We need a Category 6A keystone jack for unshielded four-pair cable. It's for installers fitting out offices with 10 gigabit Ethernet and powered devices, up to 0.85 A a wire. Our distributors buy the older categories from us and go elsewhere for this one. Plan on 1,000,000 a year. It has to cost us no more than $1.50 to make, bagged.

It snaps from behind into the usual keystone opening, 14.7 x 19.3 mm in 1.5 to 1.6 mm sheet, and comes out again with one finger, 20 N at most. The port follows IEC 60603-7, with at least 1 N on every contact and 2,000 plug-ins. Installers end the wires with their own 110 punch-down tool, which hits with about 150 N. Wires are 22 to 24 AWG, up to 1.45 mm over the insulation. Our existing port icons must clip into the face: two slots of 1.1 x 2.8 mm, 10.5 mm apart. Jacks sit side by side, so they mustn't disturb each other's signals. Keep it within 20 mm wide, 24 high and 30 deep with the wires in and everything fitted, and under 10 g.

People are rough with these. It should stay in the panel when a plug is shoved in with 111 N, hold a latched plug against 50 N, and survive a 50 N tug on the cable. It lives in dry rooms from -10 to 60 °C, and all plastics must be V-0. We're an ordinary connector firm: die casting, stamping, turning, plating, moulding, soldering and assembly are at hand, with regular suppliers for electronics, wire forms, rubber and packaging.

The designer's answer:

**What pulls against what**

The plug brings its own crosstalk, because pair 3-6 straddles pair 4-5. At 500 MHz that has to be cancelled close to where it arises, so the path from the plug's blades to the correction must be short. The same contacts have to press with 1 N on the lowest blades and stay elastic on the highest. At the other end, a tool hits the jack with 150 N per wire. The panel latch must resist a 111 N shove and still yield to a finger.

**Where the wires go**

The cheapest layout runs each contact as one long strip from plug to wire. I reject it: the strips would run some 15 mm side by side before anything corrected them. A circuit board between plug and wires gives me a place for correcting capacitors. It is FR4, 1.6 mm thick, and is to have four layers with two opposed stages of copper plates, which aren't in the model yet.

The board could lie flat, with the wire terminals standing on it behind the springs. A row of four wires along the jack takes 15.2 mm with its posts, and the springs already reach 15.2 mm behind the face. That makes 30.4 mm, over the limit before any end wall. So the board stands upright at 15.2 mm, and the wires end straight behind it. One row of eight wires at 3.2 mm spacing spans 22.4 mm, too wide for 20. I use two rows of four, 13.2 mm apart.

Against neighbouring jacks, a die-cast zinc shell would screen well. But even a 0.8 mm wall round all 25 mm of depth would weigh about 66 × 25 × 0.8 × 0.0067 = 9 g, and board, contacts and insulators would take the jack past 10. Two copper foils of 0.08 mm, one on each side, add under 0.4 g together and cost far less. They stay ungrounded and separate, so they carry no current along the row.

**Eight springs at 1.02 mm**

The blades touch 6.2 mm behind the face, 9 mm from the board. I allow for a lift of 0.50 to 0.76 mm from low to high blades. The springs are 0.35 mm thick and 0.45 wide at the tip, and taper out to 1.5 at the root. A single row at 1.02 mm pitch leaves room for a root of about 0.72. The 1 N wanted on low blades grows to 1.5 N on high ones, which would then give 6 × 1.5 × 7.2 / (0.72 × 0.35²) = 735 MPa, above the 550 from which hard phosphor bronze springs back. So odd and even springs root in two rows, 2 mm apart, where 1.5 mm fits. At 2.2 N, before any scatter, the stress is 6 × 2.2 × 7.2 / (1.5 × 0.35²) = 517 MPa, and the taper keeps it nearly even along the spring.

Beryllium copper would give more margin, but its strip costs several times as much. The cost aim settles it: phosphor bronze, with gold for the 2,000 plug-ins. Stainless strip has some six times the resistance and is hard to solder. A bronze spring adds only about 4 mΩ, or 3 mW at 0.85 A.

The springs are stamped in a progressive die and pressed into a carrier of PBT-GF30, which stands the solder heat and creeps little. Two rails on the carrier run forward under the housing's roof and take the springs' lift. In front, a comb of pointed ribs in the housing keeps the tips apart.

**Catching the wire**

Each wire is driven into a tinned phosphor bronze fork, 0.5 mm thick with a 0.4 slot. A 24 AWG conductor is 0.51 across, so it is always squeezed; I estimate 20 N. The forks' tails press into the board. A 0.5 mm strip fits a round 1.2 hole up to 1.09 mm wide. The tail's belly is 1.35, with an eye through it so that its two legs can give. That leaves only the springs to solder, from the rear, between the rows of forks.

The rear block is polycarbonate, with five posts a row. The second and fourth are pointed and part a pair just where it enters its slots. A loose cap of PA6 for each row holds the wires down on both sides of each fork.

**Holding on to the sheet**

A fixed lug hooks under the opening's lower edge, and a latch on top carries a ramped ridge. The ridge must dip 0.75 mm to pass. The latch is 1 mm thick and 8.6 wide at its lip, and stands on a rounded root that bends with it. The nose's roof stops the lip after 1.55 mm. A plug's push acts about 8.2 mm above the lug's contact, and the ridge's contact lies 20.2 above it. So the ridge takes 111 × 8.2 / 20.2 = 45 N. Its rear face is undercut by 10 degrees, to hold on as the latch bends.

The housing is PC-ABS, tough enough for this latch. It is moulded along the plug's axis. The latch stands higher than the collar, so the rear core can form its top and the ridge's rear face, while the front half forms the gap beneath it. Only the lug needs a slide.

Screws or welding would add a station, so housing and block snap together with four hooks. Each bends about 0.45 mm over its catch: 1.5 × 1.1 × 0.45 / 4.65² = 3.4% strain, acceptable once in polycarbonate. A tug to one side can put all 50 N on one hook. A catch 1.2 wide would then bear 50 / (1.2 × 0.45) = 93 MPa, too much for PC-ABS, so the catches are 2.4 wide and see 46. The hook's two legs, each 1.2 x 1.1, see 50 / (2 × 1.2 × 1.1) = 19 MPa, and some 33 more because the catch pulls on their inner side; polycarbonate yields at about 60, but at about 50 in the brief's 60 °C. The hooks run 0.15 mm past their catches, so that they engage before the seam closes. Four small ribs in the block, 0.05 mm proud, then bite the board and shut it against the housing. The block needs two slides, for the hooks and the cap catches; carrier and caps come from plain two-plate moulds.

**Putting it together**

The board is bought to drawing; the foils are blanked, stepped and trimmed on our own presses, then coated white. The springs are pressed into the carrier from the front, and the forks into the board from the rear. The board goes onto the springs' tails and is soldered. This insert slides into the housing from behind, the block snaps over it, and a self-adhesive foil goes on each side across the seam. Every jack is tested electrically and bagged with its two loose caps.

**Check against the brief**

*Size:* met as drawn. With caps on it is 17.3 mm wide, 21.2 high and 26.1 deep, within 20, 24 and 30; the cable anchor still has to fit in.

*Mass:* estimated at 6 g; to be weighed.

*Panel, port and icons:* met on size. The nose with its foils is 14.5 mm wide in the 14.7 opening, and there is 1.7 mm between ridge and collar for the sheet. The port is 11.9 x 6.8 at its narrowest, for a plug of 11.68 x 6.6. The icon slots are 1.1 x 2.8, 10.5 apart, but the carrier's rails lie right behind them and leave the icons' legs only 1.4 mm of depth; whether they clip in is to be tested. If not, the rails must start further back.

*Contact force:* not assured as drawn, and still to be tested. A spring gives about 0.31 mm per newton and the carrier up to 0.10 more. With 0.07 of scatter in the apex height, the least force is 0.43 / 0.41 = 1.05 N. That is thin, and the toolmaker must hold the scatter. A high-bladed plug forced against the port's roof will set the springs slightly, and a six-position plug overbends the outer two. Scatter alone can bring 2.2 × 0.83 / 0.76 = 2.4 N and 564 MPa, over the 550. Any set can take low blades under 1 N, so the strip needs a harder temper or the springs a new taper before release.

*Plug-ins and current:* the 2,000 cycles are to be tested. The current is no strain on the springs; the whole path is to be measured.

*Category 6A:* to be measured, and the main risk. I estimate the worst pairs at the limit, with no margin. The copper plates must be drawn, then trimmed on the first boards before we claim the rating. Coupling between neighbouring jacks is to be measured too.

*Shove of 111 N:* to be tested. I estimate that the ridge dips 0.55 of its 0.75 mm without friction.

*Latched plug, 50 N:* to be tested. The two shoulders see about 6 MPa in shear, which is low.

*Finger release:* estimated at 11 N; to be tested. The latch's root strains by about 3%, fine for a few swaps but not for daily use.

*Punch-down:* not met for the thickest wires, otherwise to be tested. Spread over the slot's floor on both sides of the fork, 150 N is about 52 MPa, close to what polycarbonate bears. A 22 AWG wire will set the forks a little; their grip on a thinner wire afterwards is to be worked out. A 1.45 mm wire has a section of 1.65 mm², and the slots leave it 0.8 × 1.2 = 0.96 under the caps' blades. They must be widened, which also spares their floors.

*Cable tug of 50 N:* not met as drawn, and still to be tested. The caps' four teeth hold about 48 N together, the rest falls on the wires, and a one-sided pull loads mostly one hook, which by my estimate holds it at room temperature but not at 60 °C, so its legs must be wider. A hard pull can also open the seam by 0.15 mm, which costs about an eighth of the contact force. That leaves 1.05 × 7/8 = 0.92 N, short of the 1 N asked. Before release, the rear block must get an anchor for the cable's jacket within the 3.9 mm of depth left, clear of the punch-down tool and the caps. The hooks need their 0.15 mm to snap in, so the carrier must be stiffened to give at most 0.05 mm per newton: 0.43 × 7/8 / (0.31 + 0.05) = 1.05 N, to be measured with the seam open. The drawing still lacks the anchor, the wider hooks and the stiffer carrier.

*Temperature and V-0:* all four moulded plastics are V-0 grades; contact force at 60 °C and the latch at -10 are to be tested.

*Cost and volume:* not costed against the $1.50; that, and the moulds and stations for 1,000,000 a year, must be worked out before release. Phosphor bronze, foils instead of a shell, and snaps instead of screws serve it.

design.py (build123d, millimetres) builds the pieces and their assembly, and ends with product, the parts list, where each made piece names the folder of its shop programs. Its other words: bodies: what moves as one, the first standing still; joins: how the copies of a body hold; flexible: thin and springy; order: each copy with the way it comes from, and how far; show: about six seconds of the product at work; stands: false if it is held, hung or bolted down; mounted: what a wall, door or bench holds; beside: lies by the product; part_of: the larger machine; limbs: a latch, tab or flap that bends as part of its piece; yearly: how many are made in a year; spec: the ratings, loads, sizes and flows of such a product; tools: tool points with their payload.

FILE: design.py
"""Category 6A RJ45 keystone jack. In the pieces, the face lies at y = 0 and its middle at z = 0."""
from math import radians, tan

from build123d import *

draft, shut_off = 0.5, 3  # degrees: on moulded walls, and where the halves of a mould pass each other
gap, play, edge_r, corner_r = 0.1, 0.2, 0.25, 0.4

# Keystone mount: 14.5 x 16 over the barriers where the panel lies, for an opening of 14.7 x 19.3 in sheet of 1.5 to 1.6
face_w, face_h, opening_h, sheet_t, foil_t = 14.2, 16, 19.3, 1.6, 0.08
collar_w, collar_h, collar_y, step_y, step_z, seam_y = 16.8, 18.4, 9.8, 11.4, 9, 14.2
panel_y = collar_y - sheet_t - gap
latch_w, latch_y, latch_top, latch_t, heel_y, heel_r = 8.6, 5.5, 10.5, 1, 14.1, 1.5
lip_z, lip_h, ridge_z, ridge_slope, latch_travel = 10.1, 0.5, 11.2, 30, 11  # 9 degrees free the ridge, and at 11 the lip meets the roof
undercut, preload, lug_z = 10, 0.05, -10  # the ridge hooks over the panel, whose edge the latch presses on
notch_w, notch_y, notch_r = 9.6, 13.1, 0.65
icon_w, icon_h, icon_x, icon_z, face_t = 1.1, 2.8, 5.25, 5.25, 1.2

# RJ45 port to IEC 60603-7, for a plug of 11.68 x 6.6
port_w, port_h, port_z, stop_y, stop_x = 11.9, 6.8, -1.25, 8.5, 5
key_w, tab_w, key_z, shoulder_z, shoulder_y, mouth_l, mouth_h = 6.3, 4.06, -6.95, -6.25, 2.4, 0.8, 0.15
pitch = 1.02
pin_x = {pin: (pin - 4.5) * pitch for pin in range(1, 9)}
arch_z, wall_z, roof_w = -1.85, -0.4, 9.2  # the stop wall, with the plug's nose under it and the springs over it
groove_w, groove_y, comb_w, comb_y, comb_z, rib_tip = 0.6, 2, 9.5, 3, 4.4, 0.2  # a comb of pointed ribs, which the lifted springs stay in
bay_w, bay_z0, bay_z1 = 11.8, 3.35, 6.9  # the carrier's bay

# Board, shut in between the housing's spigot and four crush ribs of the block
board_w, board_h, board_t, board_y, board_r = 13.2, 15.6, 1.6, 15.2, 0.6
tail_l, spring_hole, idc_hole = 0.5, 0.8, 1.2
board_back, relief_y = board_y + board_t, board_y - tail_l - play

# Spring contacts: tapered cantilevers in two rows, which a plug lifts by 0.5 to 0.8, at 1.2 to 2.2 N as the carrier gives
spring_t, spring_w, root_w, bend_r = 0.35, 0.45, 1.5, 1.05
tip_y, apex_y, apex_z, knee_y, root_y, shank_y = 2.3, 6.2, 0.8, 8.3, 13.4, 14.8
high_z, low_z, ski, rise, jog, spring_travel = 2.6, 0.6, 25, 19, 14, 6
tail_z = {pin: low_z if pin % 2 else high_z for pin in pin_x}

# Contact carrier, whose slots grip the springs' shanks
rail_w, grip = 0.9, 0.08

# Rear block, with 110 punch-down slots for 22 to 24 AWG
base_y = 17.6
plinth_w, plinth_h, plinth_y = 15.6, 5.6, 19.2
tower_w, tower_h, row_z, post_y, point_y, lead = 15.2, 4.2, 6.6, 24.7, 25.2, 0.6
slot_x, slot_w, slot_y = (-5.1, -1.9, 1.9, 5.1), 0.8, 20.7
bump_y, bump_r, bump_l, barb_y, barb_h, barb_l = 20.7, 0.45, 1.8, 23.4, 0.15, 2.8
hook_z, hook_w, hook_x, hook_y = 4, 5, 7.3, 10.2
catch_y, catch_w, catch_h, catch_play, slit_w = 11.9, 2.4, 0.5, 0.15, 1  # each hook passes its catch before the seam closes, and can take the cable's tug alone
hollow_h, hollow_y, seat_w, seat_h, ceiling_y, pad_y = 16.1, 16.4, 13.5, 15.9, 17.5, 18.7
crush, crush_x, crush_w, crush_l, crush_angle = 0.05, 3.5, 1, 0.7, 65
pocket_y, lead_angle = 23.4, 20

# Insulation displacement contacts, which grip a wire with 20 N or more: pairs 1-2 and 7-8 above, 3-6 and 4-5 below
idc_t, idc_w, idc_tip_w, idc_y, idc_slot, idc_root_y, funnel_w, funnel_l = 0.5, 2.6, 2.45, 23, 0.4, 18.2, 1.5, 0.9
idc_tail_w, neck_w, nose_w, belly_l = 1.35, 1, 0.7, 0.5  # the tail is a needle's eye: its nose and neck pass the hole, and its belly is sprung into it
eye_y, eye_w, eye_l, eye_r, neck_r = board_y + board_t / 2, 0.55, 2, 0.1, 0.2
neck_reliefs = [(s * (neck_w / 2 + neck_r), board_back) for s in (-1, 1)]
idc_at = dict(zip((1, 2, 7, 8, 3, 6, 4, 5), [(x, z) for z in (row_z, -row_z) for x in slot_x]))

# Stuffer caps, one a row, which come loose and go on once the wires are in
cap_t, skirt_w, loop_w, eyelet_w, stuffer_t, stuffer_w, wire_y = 0.8, 13, 5, 2.6, 0.6, 1.8, 21.9
cap_y, loop_x, skirt_z = point_y + gap, (tower_w + cap_t) / 2 + barb_h, (tower_h + cap_t) / 2 + barb_h
cap_w, cap_h = 2 * loop_x + cap_t + play, 2 * skirt_z + cap_t + play
loop_y, tooth_y, tooth_x, tooth_w = plinth_y - gap, bump_y - bump_r - gap, loop_x - cap_t / 2 - play, 2.2  # a ramped tooth in each loop rides over the bump and locks at its foot

foil_h, foil_y0, foil_y1, foil_r, foil_bend_r, ramp = 15, 0.6, 16.6, 1.2, 0.2, 80
window_y0, window_y1, bridge_w = 9.3, 10.5, 2.7


def grow(length, angle=draft):
    return length * tan(radians(angle))


floor, lug_seat = -lug_z, latch_top - preload - opening_h
ridge_y, knee_z = latch_y + (ridge_z - lip_z) / tan(radians(ridge_slope)), apex_z + grow(knee_y - apex_y, rise)
catch_x, catch_foot_x = hook_x + catch_h, face_w / 2 + grow(seam_y)


def drafted(w, h, small_y, big_y, places=((0, 0),), r=0, angle=draft):
    """Prisms of w x h at small_y, which widen toward big_y; places are (x, z)."""
    length, way = abs(big_y - small_y), 1 if big_y > small_y else -1
    with BuildPart() as prism:
        with BuildSketch() as end:
            Rectangle(w + 2 * grow(length, angle), h + 2 * grow(length, angle))
            if r:
                fillet(end.vertices(), r)
        extrude(amount=length, taper=angle)
    return Part() + [Location((x, big_y, z), (90 * way, 0, 0)) * prism.part for x, z in places]


def wedge(w, y0, y1, z0, z1, angle=shut_off):
    """A block that is w wide at y0 and widens toward y1."""
    with BuildPart() as block:
        with BuildSketch(Plane.XY.offset(z0)):
            far = w / 2 + grow(y1 - y0, angle)
            Polygon((-w / 2, y0), (w / 2, y0), (far, y1), (-far, y1), align=None)
        extrude(amount=z1 - z0)
    return block.part


def make_latch():
    """The cantilever on top of the housing, with its ramped ridge, before the notch frees it."""
    with BuildPart() as latch:
        with BuildSketch(Plane.YZ):
            with BuildLine():
                FilletPolyline((step_y, face_h / 2), (step_y, latch_top - latch_t - grow(step_y - ridge_y)), (ridge_y, latch_top - latch_t), (latch_y, lip_z - lip_h), (latch_y, lip_z),
                               (ridge_y, ridge_z), (panel_y, ridge_z), (panel_y - grow(ridge_z - latch_top, undercut), latch_top), (heel_y, latch_top - grow(heel_y - panel_y)),
                               (heel_y, face_h / 2), radius=[gap, corner_r, play, edge_r, corner_r, gap / 2, gap, heel_r])
                Line((heel_y, face_h / 2), (step_y, face_h / 2))
            make_face()
        extrude(amount=latch_w, both=True)
        add(wedge(latch_w, latch_y, seam_y, 0, collar_h), mode=Mode.INTERSECT)
    return latch.part


def make_comb_slots():
    """A slot for each spring's tip, which widens to the rear between pointed ribs."""
    half, mouth = groove_w / 2, (pitch - rib_tip) / 2
    with BuildPart() as slots:
        with BuildSketch(*[Plane((x, 0, wall_z)) for x in pin_x.values()]):
            Polygon((0, groove_y), (half, groove_y), (half, comb_y - lead / 2), (mouth, comb_y), (0, comb_y), align=None)
            mirror(about=Plane.YZ)
        extrude(amount=comb_z + gap - wall_z)
    return slots.part


def room(w, z0, z1, y):
    """A room on the housing's middle, from y to the rear."""
    return drafted(w, z1 - z0, y, board_y, [(0, (z0 + z1) / 2)])


def rear_cores():
    """The housing's rooms that open to the rear."""
    window_w = port_w / 2 - stop_x
    return [room(key_w, key_z, arch_z, shoulder_y), room(key_w + play, -hollow_h / 2, -row_z, seam_y),  # keyway, and its gap in the spigot
            drafted(window_w, port_h, stop_y, board_y, [(s * (stop_x + window_w / 2), port_z) for s in (-1, 1)]),  # corner windows
            room(bay_w, bay_z0, bay_z1, face_t) - drafted(comb_w, 2 * (comb_z - bay_z0), comb_y, 0, [(0, bay_z0)]), make_comb_slots(),  # bay and comb
            room(roof_w, 0, comb_z, comb_y), room(port_w, wall_z, port_z + port_h / 2, stop_y),  # for the springs
            room(port_w + play, arch_z - play, comb_z, root_y - play),  # for the carrier's block and its gate
            room(port_w, -row_z - idc_t, -row_z + idc_t, relief_y)]  # for the lower forks' tails


def make_housing():
    with BuildPart() as housing:
        # Collar, stepped down on top, with two channels in each side
        add(drafted(collar_w, collar_h, collar_y, seam_y, r=corner_r))
        with BuildSketch(Plane.YZ) as above:
            Polygon((0, face_h / 2), (step_y, face_h / 2 + grow(step_y)), (step_y, step_z), (notch_y, collar_h / 2), (seam_y, collar_h / 2), (seam_y, collar_h), (0, collar_h), align=None)
            fillet(above.vertices().sort_by_distance((step_y, step_z))[0], edge_r)
        extrude(amount=collar_w, both=True, mode=Mode.SUBTRACT)
        fillet(housing.faces().sort_by(Axis.Y)[0].edges().filter_by_position(Axis.Z, -collar_h, face_h / 2), edge_r)
        add(drafted(2 * collar_w, hook_w + play, seam_y, 0, [(0, hook_z), (0, -hook_z)]), mode=Mode.SUBTRACT)
        # Nose, panel latch and the notch under it
        add(drafted(face_w, face_h, 0, seam_y, r=corner_r + gap))
        fillet(housing.faces().sort_by(Axis.Y)[0].edges(), edge_r)
        add(make_latch())
        with BuildSketch(Plane.YZ) as notch:
            Polygon((ridge_y, face_h / 2 + grow(ridge_y)), (notch_y, face_h / 2 + grow(notch_y)), (notch_y, latch_top - latch_t - grow(notch_y - ridge_y)), (ridge_y, latch_top - latch_t), align=None)
            fillet(notch.vertices().group_by(Axis.X)[-1], notch_r)
        extrude(amount=notch_w / 2, both=True, mode=Mode.SUBTRACT)
        # Fixed lug
        with BuildSketch(Plane.YZ):
            Polygon((latch_y, 0), (latch_y, -face_h / 2), (ridge_y, lug_z), (panel_y, lug_z), (panel_y, lug_seat), (collar_y, lug_seat), (collar_y, 0), align=None)
        extrude(amount=latch_w / 2, both=True)
        # A spigot that centres the block and bears the board, and ramped catches for the block's hooks
        add(drafted(2 * hook_x - play, hollow_h - play, board_y, seam_y, r=corner_r))
        with BuildSketch(Plane.XY.offset(hook_z), Plane.XY.offset(-hook_z)):
            Polygon((0, catch_y), (catch_x, catch_y), (catch_foot_x, seam_y), (0, seam_y), align=None)
            mirror(about=Plane.YZ)
        extrude(amount=catch_w / 2, both=True)
        # Port, latch slots and icon slots
        add(drafted(port_w, port_h, stop_y, 0, [(0, port_z)]), mode=Mode.SUBTRACT)
        for w, z in ((key_w, shoulder_z), (tab_w, key_z)):
            add(drafted(w, port_z - z, shoulder_y, 0, [(0, (port_z + z) / 2)]), mode=Mode.SUBTRACT)
        with BuildSketch(Plane.YZ):
            Polygon((0, key_z - mouth_h), (mouth_l, key_z), (0, key_z), align=None)
        extrude(amount=tab_w / 2, both=True, mode=Mode.SUBTRACT)
        add(drafted(icon_w, icon_h, face_t, 0, [(-icon_x, icon_z), (icon_x, icon_z)]), mode=Mode.SUBTRACT)
        add(rear_cores(), mode=Mode.SUBTRACT)
    return housing.part


def block_cores():
    """The block's rooms that open toward the board: the hollow, the board's seat between its crush ribs, and a pocket with a lead-in for each fork."""
    with BuildPart() as seat:
        add(drafted(seat_w, seat_h, ceiling_y, hollow_y, r=edge_r))
        with BuildSketch(Plane.XY.offset(seat_h / 2), Plane.XY.offset(-seat_h / 2)):
            with Locations((-crush_x, ceiling_y), (crush_x, ceiling_y)):
                Trapezoid(crush_w, ceiling_y - board_back + crush, crush_angle, rotation=180, align=(Align.CENTER, Align.MIN))
        extrude(amount=crush_l, both=True, mode=Mode.SUBTRACT)
        with BuildSketch(Plane.YZ):
            with Locations((ceiling_y + lead / 2, row_z), (ceiling_y + lead / 2, -row_z)):
                Trapezoid(idc_t + gap + 2 * grow(lead, lead_angle), lead, 90 - lead_angle, rotation=-90)
        extrude(amount=seat_w / 2 - gap, both=True)
    return [drafted(2 * hook_x, hollow_h, hollow_y, collar_y, r=edge_r), seat.part,
            drafted(idc_w, idc_t + gap, pocket_y, ceiling_y, idc_at.values(), angle=2 * draft)]


def make_tower():
    """A row of five posts about z = 0; the second and fourth are pointed, to split a pair."""
    half, (inner, outer), mouth = tower_w / 2, slot_x[2:], slot_w / 2 + grow(post_y - slot_y)
    with BuildPart() as tower:
        add(drafted(tower_w, tower_h, point_y, plinth_y, r=corner_r))
        with BuildSketch() as plan:
            Polygon((0, plinth_y), (half + lead, plinth_y), (half + lead, post_y - 2 * lead), (half - lead / 2, post_y), (outer + mouth + lead / 2, post_y), (outer + mouth, post_y - lead),
                    (outer + slot_w / 2, slot_y), (outer - slot_w / 2, slot_y), (outer - mouth, point_y - 2 * lead), ((outer + inner + lead) / 2, point_y),
                    ((outer + inner - lead) / 2, point_y), (inner + mouth, point_y - 2 * lead), (inner + slot_w / 2, slot_y), (inner - slot_w / 2, slot_y),
                    (inner - mouth, post_y - lead), (inner - mouth - lead / 2, post_y), (0, post_y), align=None)
            fillet(plan.vertices().filter_by(lambda v: v.Y > slot_y and 0 < v.X < half), corner_r)
            mirror(about=Plane.YZ)
        extrude(amount=tower_h, both=True, mode=Mode.INTERSECT)
        with BuildSketch(Plane.YZ):
            with Locations((point_y, 0)):
                RectangleRounded(point_y, tower_h + play, lead + gap, align=(Align.MAX, Align.CENTER))
        extrude(amount=tower_w, both=True, mode=Mode.INTERSECT)
        # Catches for a stuffer cap
        with BuildSketch():
            Polygon((half - lead, barb_y), (half + barb_h, barb_y), (half, post_y - lead), (half - lead, post_y - lead), align=None)
            mirror(about=Plane.YZ)
        extrude(amount=barb_l / 2, both=True)
        with Locations((-half, bump_y), (half, bump_y)):
            Cylinder(bump_r, bump_l)
        fillet(tower.edges(Select.LAST).filter_by(GeomType.CIRCLE), edge_r)
    return tower.part


def make_block():
    plinth_z = (collar_h - plinth_h) / 2 - gap
    with BuildPart() as block:
        add(drafted(collar_w, collar_h - 2 * grow(base_y - seam_y), base_y, seam_y, r=corner_r))
        fillet(block.faces().sort_by(Axis.Y)[-1].edges(), edge_r)
        add(drafted(plinth_w, plinth_h, plinth_y, hollow_y, [(0, plinth_z), (0, -plinth_z)], r=corner_r))
        add(drafted(plinth_w - play, 2 * plinth_z, pad_y, hollow_y))  # the wall behind the board
        with Locations((0, 0, row_z), (0, 0, -row_z)):
            add(make_tower())
        # Four hooks: two slits free each, and a window takes its catch
        with BuildSketch(Plane.YZ):
            with Locations((hollow_y, hook_z), (hollow_y, -hook_z)):
                Rectangle(hollow_y - hook_y, hook_w, align=(Align.MAX, Align.CENTER))
        extrude(amount=collar_w / 2, both=True)
        with BuildSketch(Plane.YZ):
            with Locations((0, hook_z), (0, -hook_z)):
                with Locations((hollow_y, (hook_w + slit_w) / 2), (hollow_y, -(hook_w + slit_w) / 2)):
                    RectangleRounded(hollow_y - collar_y, slit_w, corner_r, align=(Align.MAX, Align.CENTER))
                with Locations((catch_y - catch_play, 0)):
                    RectangleRounded(seam_y - catch_y + catch_play + gap, catch_w + play, gap, align=(Align.MIN, Align.CENTER))
        extrude(amount=collar_w, both=True, mode=Mode.SUBTRACT)
        add(block_cores(), mode=Mode.SUBTRACT)
        chamfer(block.edges().filter_by(Axis.Z).group_by(Axis.Y)[0], edge_r)
    return block.part


def cap_eyelets():
    return drafted(cap_t + 2 * play, eyelet_w, tooth_y, cap_y + cap_t, [(-loop_x, 0), (loop_x, 0)], angle=shut_off)


def make_cap():
    """A channel over a row of posts about z = 0; a blade on each side of each fork holds the wire down, and two loops catch the bumps."""
    with BuildPart() as cap:
        add(drafted(cap_w, cap_h, cap_y + cap_t, cap_y, r=edge_r))
        add(drafted(skirt_w, cap_t, wire_y, cap_y, [(0, -skirt_z), (0, skirt_z)]))
        add(drafted(stuffer_t, stuffer_w, wire_y, cap_y, [(x, s * (idc_t + stuffer_w / 2)) for x in slot_x for s in (-1, 1)]))
        add(drafted(cap_t, loop_w, loop_y, cap_y, [(-loop_x, 0), (loop_x, 0)]))
        # A bar between the loops, which is cut back to their teeth and ramps
        add(drafted(2 * loop_x, tooth_w, loop_y, tooth_y))
        with BuildSketch():
            Polygon((0, loop_y), (loop_x, loop_y), (tooth_x, tooth_y - gap), (tooth_x, tooth_y), (0, tooth_y), align=None)
            mirror(about=Plane.YZ)
        extrude(amount=loop_w, both=True, mode=Mode.SUBTRACT)
        add(cap_eyelets(), mode=Mode.SUBTRACT)
    return cap.part


def spring_side(w=root_w):
    """One edge (x, y) of a spring with a shank w wide, from the point of its tail to the knee."""
    half, end = spring_w / 2, board_back + tail_l
    return [(half / 2, end), (half, end - edge_r), (half, shank_y), (w / 2 - play, shank_y), (w / 2, shank_y - play), (w / 2, root_y), (half, knee_y)]


def carrier_slots():
    with BuildPart() as slots:
        with BuildSketch(*[Plane((pin_x[pin], 0, tail_z[pin])) for pin in pin_x]):
            Polygon((0, board_y), (spring_w / 2, board_y), *spring_side(root_w - grip)[2:-1], (0, root_y), align=None)
            mirror(about=Plane.YZ)
        extrude(amount=spring_t / 2, both=True)
    return slots.part


def make_carrier():
    rail_x = (bay_w - play - rail_w) / 2
    with BuildPart() as carrier:
        # A block against the board, stepped to clear the upper forks' tails
        add(drafted(bay_w, bay_z1 - wall_z, board_y, root_y, [(0, (bay_z1 + wall_z) / 2)]))
        with Locations((0, relief_y, row_z - idc_t)):
            Box(2 * bay_w, board_t, board_t, align=(Align.CENTER, Align.MIN, Align.MIN), mode=Mode.SUBTRACT)
        add(carrier_slots(), mode=Mode.SUBTRACT)
        # Two rails, which take the springs' force into the bay's roof
        add(drafted(rail_w, bay_z1 - bay_z0 - gap, face_t + play, root_y, [(x, (bay_z0 + gap + bay_z1) / 2) for x in (-rail_x, rail_x)]))
    return carrier.part


def spring_path(z):
    """The corners (y, z) of a spring's middle line, from its tail at height z to its tip."""
    bends = [(apex_y + (z - apex_z) / tan(radians(rise)), z)] if z > knee_z else [(knee_y + (knee_z - z) / tan(radians(jog)), z), (knee_y, knee_z)]
    return [(board_back + tail_l, z), *bends, (apex_y, apex_z), (tip_y, apex_z + grow(apex_y - tip_y, ski))]


def make_spring(z):
    with BuildPart() as spring:
        with BuildSketch(Plane.YZ):
            with BuildLine():
                FilletPolyline(*spring_path(z), radius=bend_r + spring_t / 2)
            trace(line_width=spring_t)
        extrude(amount=root_w, both=True)
        with BuildSketch():
            Polygon((0, 0), (0, board_back + tail_l), *spring_side(), (spring_w / 2, 0), align=None)
            mirror(about=Plane.YZ)
        extrude(amount=bay_z1, mode=Mode.INTERSECT)
    return spring.part


def fork_side():
    """One side of a fork, from the tip of its tail to the throat of its funnel."""
    tail = [(nose_w / 2, board_y - tail_l), (idc_tail_w / 2, eye_y - belly_l / 2), (idc_tail_w / 2, eye_y + belly_l / 2), (neck_w / 2, board_back)]
    return [*tail, (idc_w / 2, board_back), (idc_w / 2, idc_root_y), (idc_tip_w / 2, idc_y - edge_r), (idc_tip_w / 2 - edge_r, idc_y),
            (funnel_w / 2, idc_y), (idc_slot / 2, idc_y - funnel_l)]


def eye_corners():
    """The corners of a tail's eye, before they are rounded."""
    side = [(0, -eye_l / 2), (eye_w / 2, -belly_l / 2), (eye_w / 2, belly_l / 2)]
    return [(s * x, eye_y + s * y) for s in (1, -1) for x, y in side]


def make_idc():
    with BuildPart() as idc:
        with BuildSketch():
            Polygon((0, board_y - tail_l), *fork_side(), (0, idc_y - funnel_l), align=None)
            mirror(about=Plane.YZ)
            with Locations((0, idc_y)):
                SlotOverall(2 * (idc_y - idc_root_y), idc_slot, rotation=90, mode=Mode.SUBTRACT)
            with BuildLine():
                FilletPolyline(*eye_corners(), radius=eye_r, close=True)
            make_face(mode=Mode.SUBTRACT)
            with Locations(*neck_reliefs):
                Circle(neck_r, mode=Mode.SUBTRACT)
        extrude(amount=idc_t / 2, both=True)
    return idc.part


def make_board():
    with BuildPart() as board:
        with BuildSketch():
            RectangleRounded(board_w, board_h, board_r)
            with Locations(*[(pin_x[pin], tail_z[pin]) for pin in pin_x]):
                Circle(spring_hole / 2, mode=Mode.SUBTRACT)
            with Locations(*idc_at.values()):
                Circle(idc_hole / 2, mode=Mode.SUBTRACT)
        extrude(amount=board_t)
    return board.part


def foil_path():
    """The corners (x, y) of a barrier's middle line: along the nose, up the step, along the collar."""
    step, foot_y = (collar_w - face_w) / 2 - grow(collar_y), collar_y + foil_t / 2
    return [(foil_t / 2, foil_y0), (foil_t / 2, foot_y), (step + foil_t / 2, foot_y + step / tan(radians(ramp))), (step + foil_t / 2, foil_y1)]

def make_barrier():
    with BuildPart() as barrier:
        with BuildSketch():
            with BuildLine():
                FilletPolyline(*foil_path(), radius=foil_bend_r + foil_t / 2)
            trace(line_width=foil_t)
        extrude(amount=foil_h / 2, both=True)
        # Two panels, joined by a bridge over each hook
        with BuildSketch(Plane.YZ) as side:
            for y0, y1 in ((foil_y0, window_y0), (window_y1, foil_y1)):
                with Locations(((y0 + y1) / 2, 0)):
                    RectangleRounded(y1 - y0, foil_h, foil_r)
            with Locations((window_y0, hook_z), (window_y0, -hook_z)):
                Rectangle(window_y1 - window_y0, bridge_w, align=(Align.MIN, Align.CENTER))
            fillet(side.vertices().filter_by(lambda v: abs(v.Y) < hook_z + bridge_w / 2 + gap), corner_r)
        extrude(amount=collar_w, both=True, mode=Mode.INTERSECT)
    return barrier.part

if __name__ == "__main__":
    home, on_side = Pos(0, 0, floor), Location((face_w / 2, 0, 0), (0, 0, -draft))
    odd_spring, even_spring, idc, barrier, cap = make_spring(low_z), make_spring(high_z), make_idc(), make_barrier(), make_cap()
    assembly = Compound(children=[
        home * make_housing(),  # Housing-1
        home * make_block(),  # Rear block-1
        home * make_carrier(),  # Contact carrier-1
        home * Location((0, board_back, 0), (90, 0, 0)) * make_board(),  # Board-1
        *[home * Pos(pin_x[pin], 0, 0) * odd_spring for pin in (1, 3, 5, 7)],  # Odd spring contact
        *[home * Pos(pin_x[pin], 0, 0) * even_spring for pin in (2, 4, 6, 8)],  # Even spring contact
        *[home * Pos(idc_at[pin][0], 0, idc_at[pin][1]) * idc for pin in pin_x],  # IDC contact
        home * on_side * barrier,  # Side barrier-1
        home * Rot(0, 180, 0) * on_side * barrier,  # Side barrier-2
        *[Location((x, 35, cap_y + cap_t), (-90, 90, 0)) * cap for x in (-15, -8)],  # Stuffer cap
    ])

springs = [f"{kind} spring contact-{n}" for n in range(1, 5) for kind in ("Odd", "Even")]
forks = [f"IDC contact-{pin}" for pin in pin_x]
arms, caps = [f"spring {pin}" for pin in pin_x], ["Stuffer cap-1", "Stuffer cap-2"]
product = {
    "name": "Category 6A RJ45 keystone jack",
    "yearly": 1000000,
    "pieces": {
        "Housing": {"folder": "housing", "material": "PC-ABS V0", "finish": "#dc5a2c plastic"},
        "Rear block": {"folder": "rear_block", "material": "PC V0", "finish": "white plastic"},
        "Contact carrier": {"folder": "contact_carrier", "material": "PBT-GF30 V0", "finish": "black plastic"},
        "Stuffer cap": {"folder": "stuffer_cap", "material": "PA6 V0", "finish": "white plastic"},
        "Board": {"folder": "board", "material": "FR4", "finish": "black"},
        "Odd spring contact": {"folder": "odd_spring", "material": "phosphor bronze", "finish": "gold", "flexible": True},
        "Even spring contact": {"folder": "even_spring", "material": "phosphor bronze", "finish": "gold", "flexible": True},
        "IDC contact": {"folder": "idc", "material": "phosphor bronze", "finish": "tin"},
        "Side barrier": {"folder": "side_barrier", "material": "copper", "finish": "white paint", "flexible": True},
    },
    "bodies": {"jack": ["Housing-1"]},
    "joins": [["Rear block-1", "Housing-1", "snap"], *[[fork, "Board-1", "press"] for fork in forks],
              *[[spring, "Contact carrier-1", "press"] for spring in springs], *[[spring, "Board-1", "solder"] for spring in springs],
              *[[f"Side barrier-{n}", moulding, "glue"] for n in (1, 2) for moulding in ("Housing-1", "Rear block-1")]],
    "limbs": [{"name": "latch", "of": "Housing-1", "box": [[-notch_w / 2, latch_y - 1, collar_h / 2], [notch_w / 2, notch_y - notch_r, ridge_z + 1]],
               "at": [0, notch_y, floor + latch_top - latch_t / 2], "axis": [1, 0, 0], "range": [0, latch_travel]},
              *[{"name": arm, "of": spring, "box": [[-root_w, face_t, wall_z], [root_w, root_y - play, comb_z]],
                 "at": [pin_x[pin], root_y - play, floor + tail_z[pin]], "axis": [-1, 0, 0], "range": [0, spring_travel]} for arm, spring, pin in zip(arms, springs, pin_x)]],
    "order": [
        # The forks are pressed in first; then the springs' tails are soldered from the rear, between the rows of forks
        {"group": "terminals", "steps": [{"put": ["Board-1"]}, {"put": forks, "from": [0, 1, 0], "travel": 5}]},
        {"group": "insert", "steps": [{"put": ["Contact carrier-1"]},
                                      {"put": springs, "from": [0, -1, 0], "travel": 18},
                                      {"put": ["@terminals"], "from": [0, 1, 0], "travel": 6}]},
        {"put": ["Housing-1"]},
        {"put": ["@insert"], "from": [0, 1, 0], "travel": 16},
        {"put": ["Rear block-1"], "from": [0, 1, 0], "travel": 16},
        {"put": ["Side barrier-1"], "from": [1, 0, 0], "travel": 5},
        {"put": ["Side barrier-2"], "from": [-1, 0, 0], "travel": 5},
        {"put": caps, "from": [0, 0, 1], "travel": 10},
    ],
    "show": [{"move": {"latch": latch_travel}, "seconds": 1.5}, {"move": {"latch": 0}, "seconds": 1},
             {"move": {arm: spring_travel for arm in arms}, "seconds": 2}, {"move": {arm: 0 for arm in arms}, "seconds": 1.5}],
    "stands": False, "mounted": ["Housing-1"], "beside": caps, "part_of": "patch panel or wall plate",
    "spec": {"mates": [["Housing-1", "RJ45 jack"], ["Housing-1", "keystone jack"]],
             # The jack tilts off its lug before it is drawn back, and its wires take a punch-down tool
             "swap": {"pull": [0, 1, 0], "grip": "Rear block-1", "release": "latch", "tools": False},
             "loads": [{"on": "Housing-1", "newtons": 50, "way": [0, -1, 0], "at": [(key_w + tab_w) / 4, shoulder_y, floor + shoulder_z]},  # a latched plug is pulled
                       {"on": "Housing-1", "newtons": 111, "way": [0, 1, 0], "at": [0, stop_y, floor + port_z]},  # a plug is pushed on its stop
                       {"on": "Rear block-1", "newtons": 150, "way": [0, -1, 0], "at": [slot_x[2], slot_y, floor + row_z + tower_h / 4]},  # a wire is punched down
                       {"on": "Rear block-1", "newtons": 50, "way": [0, 1, 0], "at": [tower_w / 2, bump_y, floor + row_z]}],  # the cable is pulled, against the cap
             "size": [17, 25, 21], "grams": 6, "celsius": [-10, 60], "volts": 57, "watts": 0.2, "amps": {contact: 0.85 for contact in springs + forks}},
}
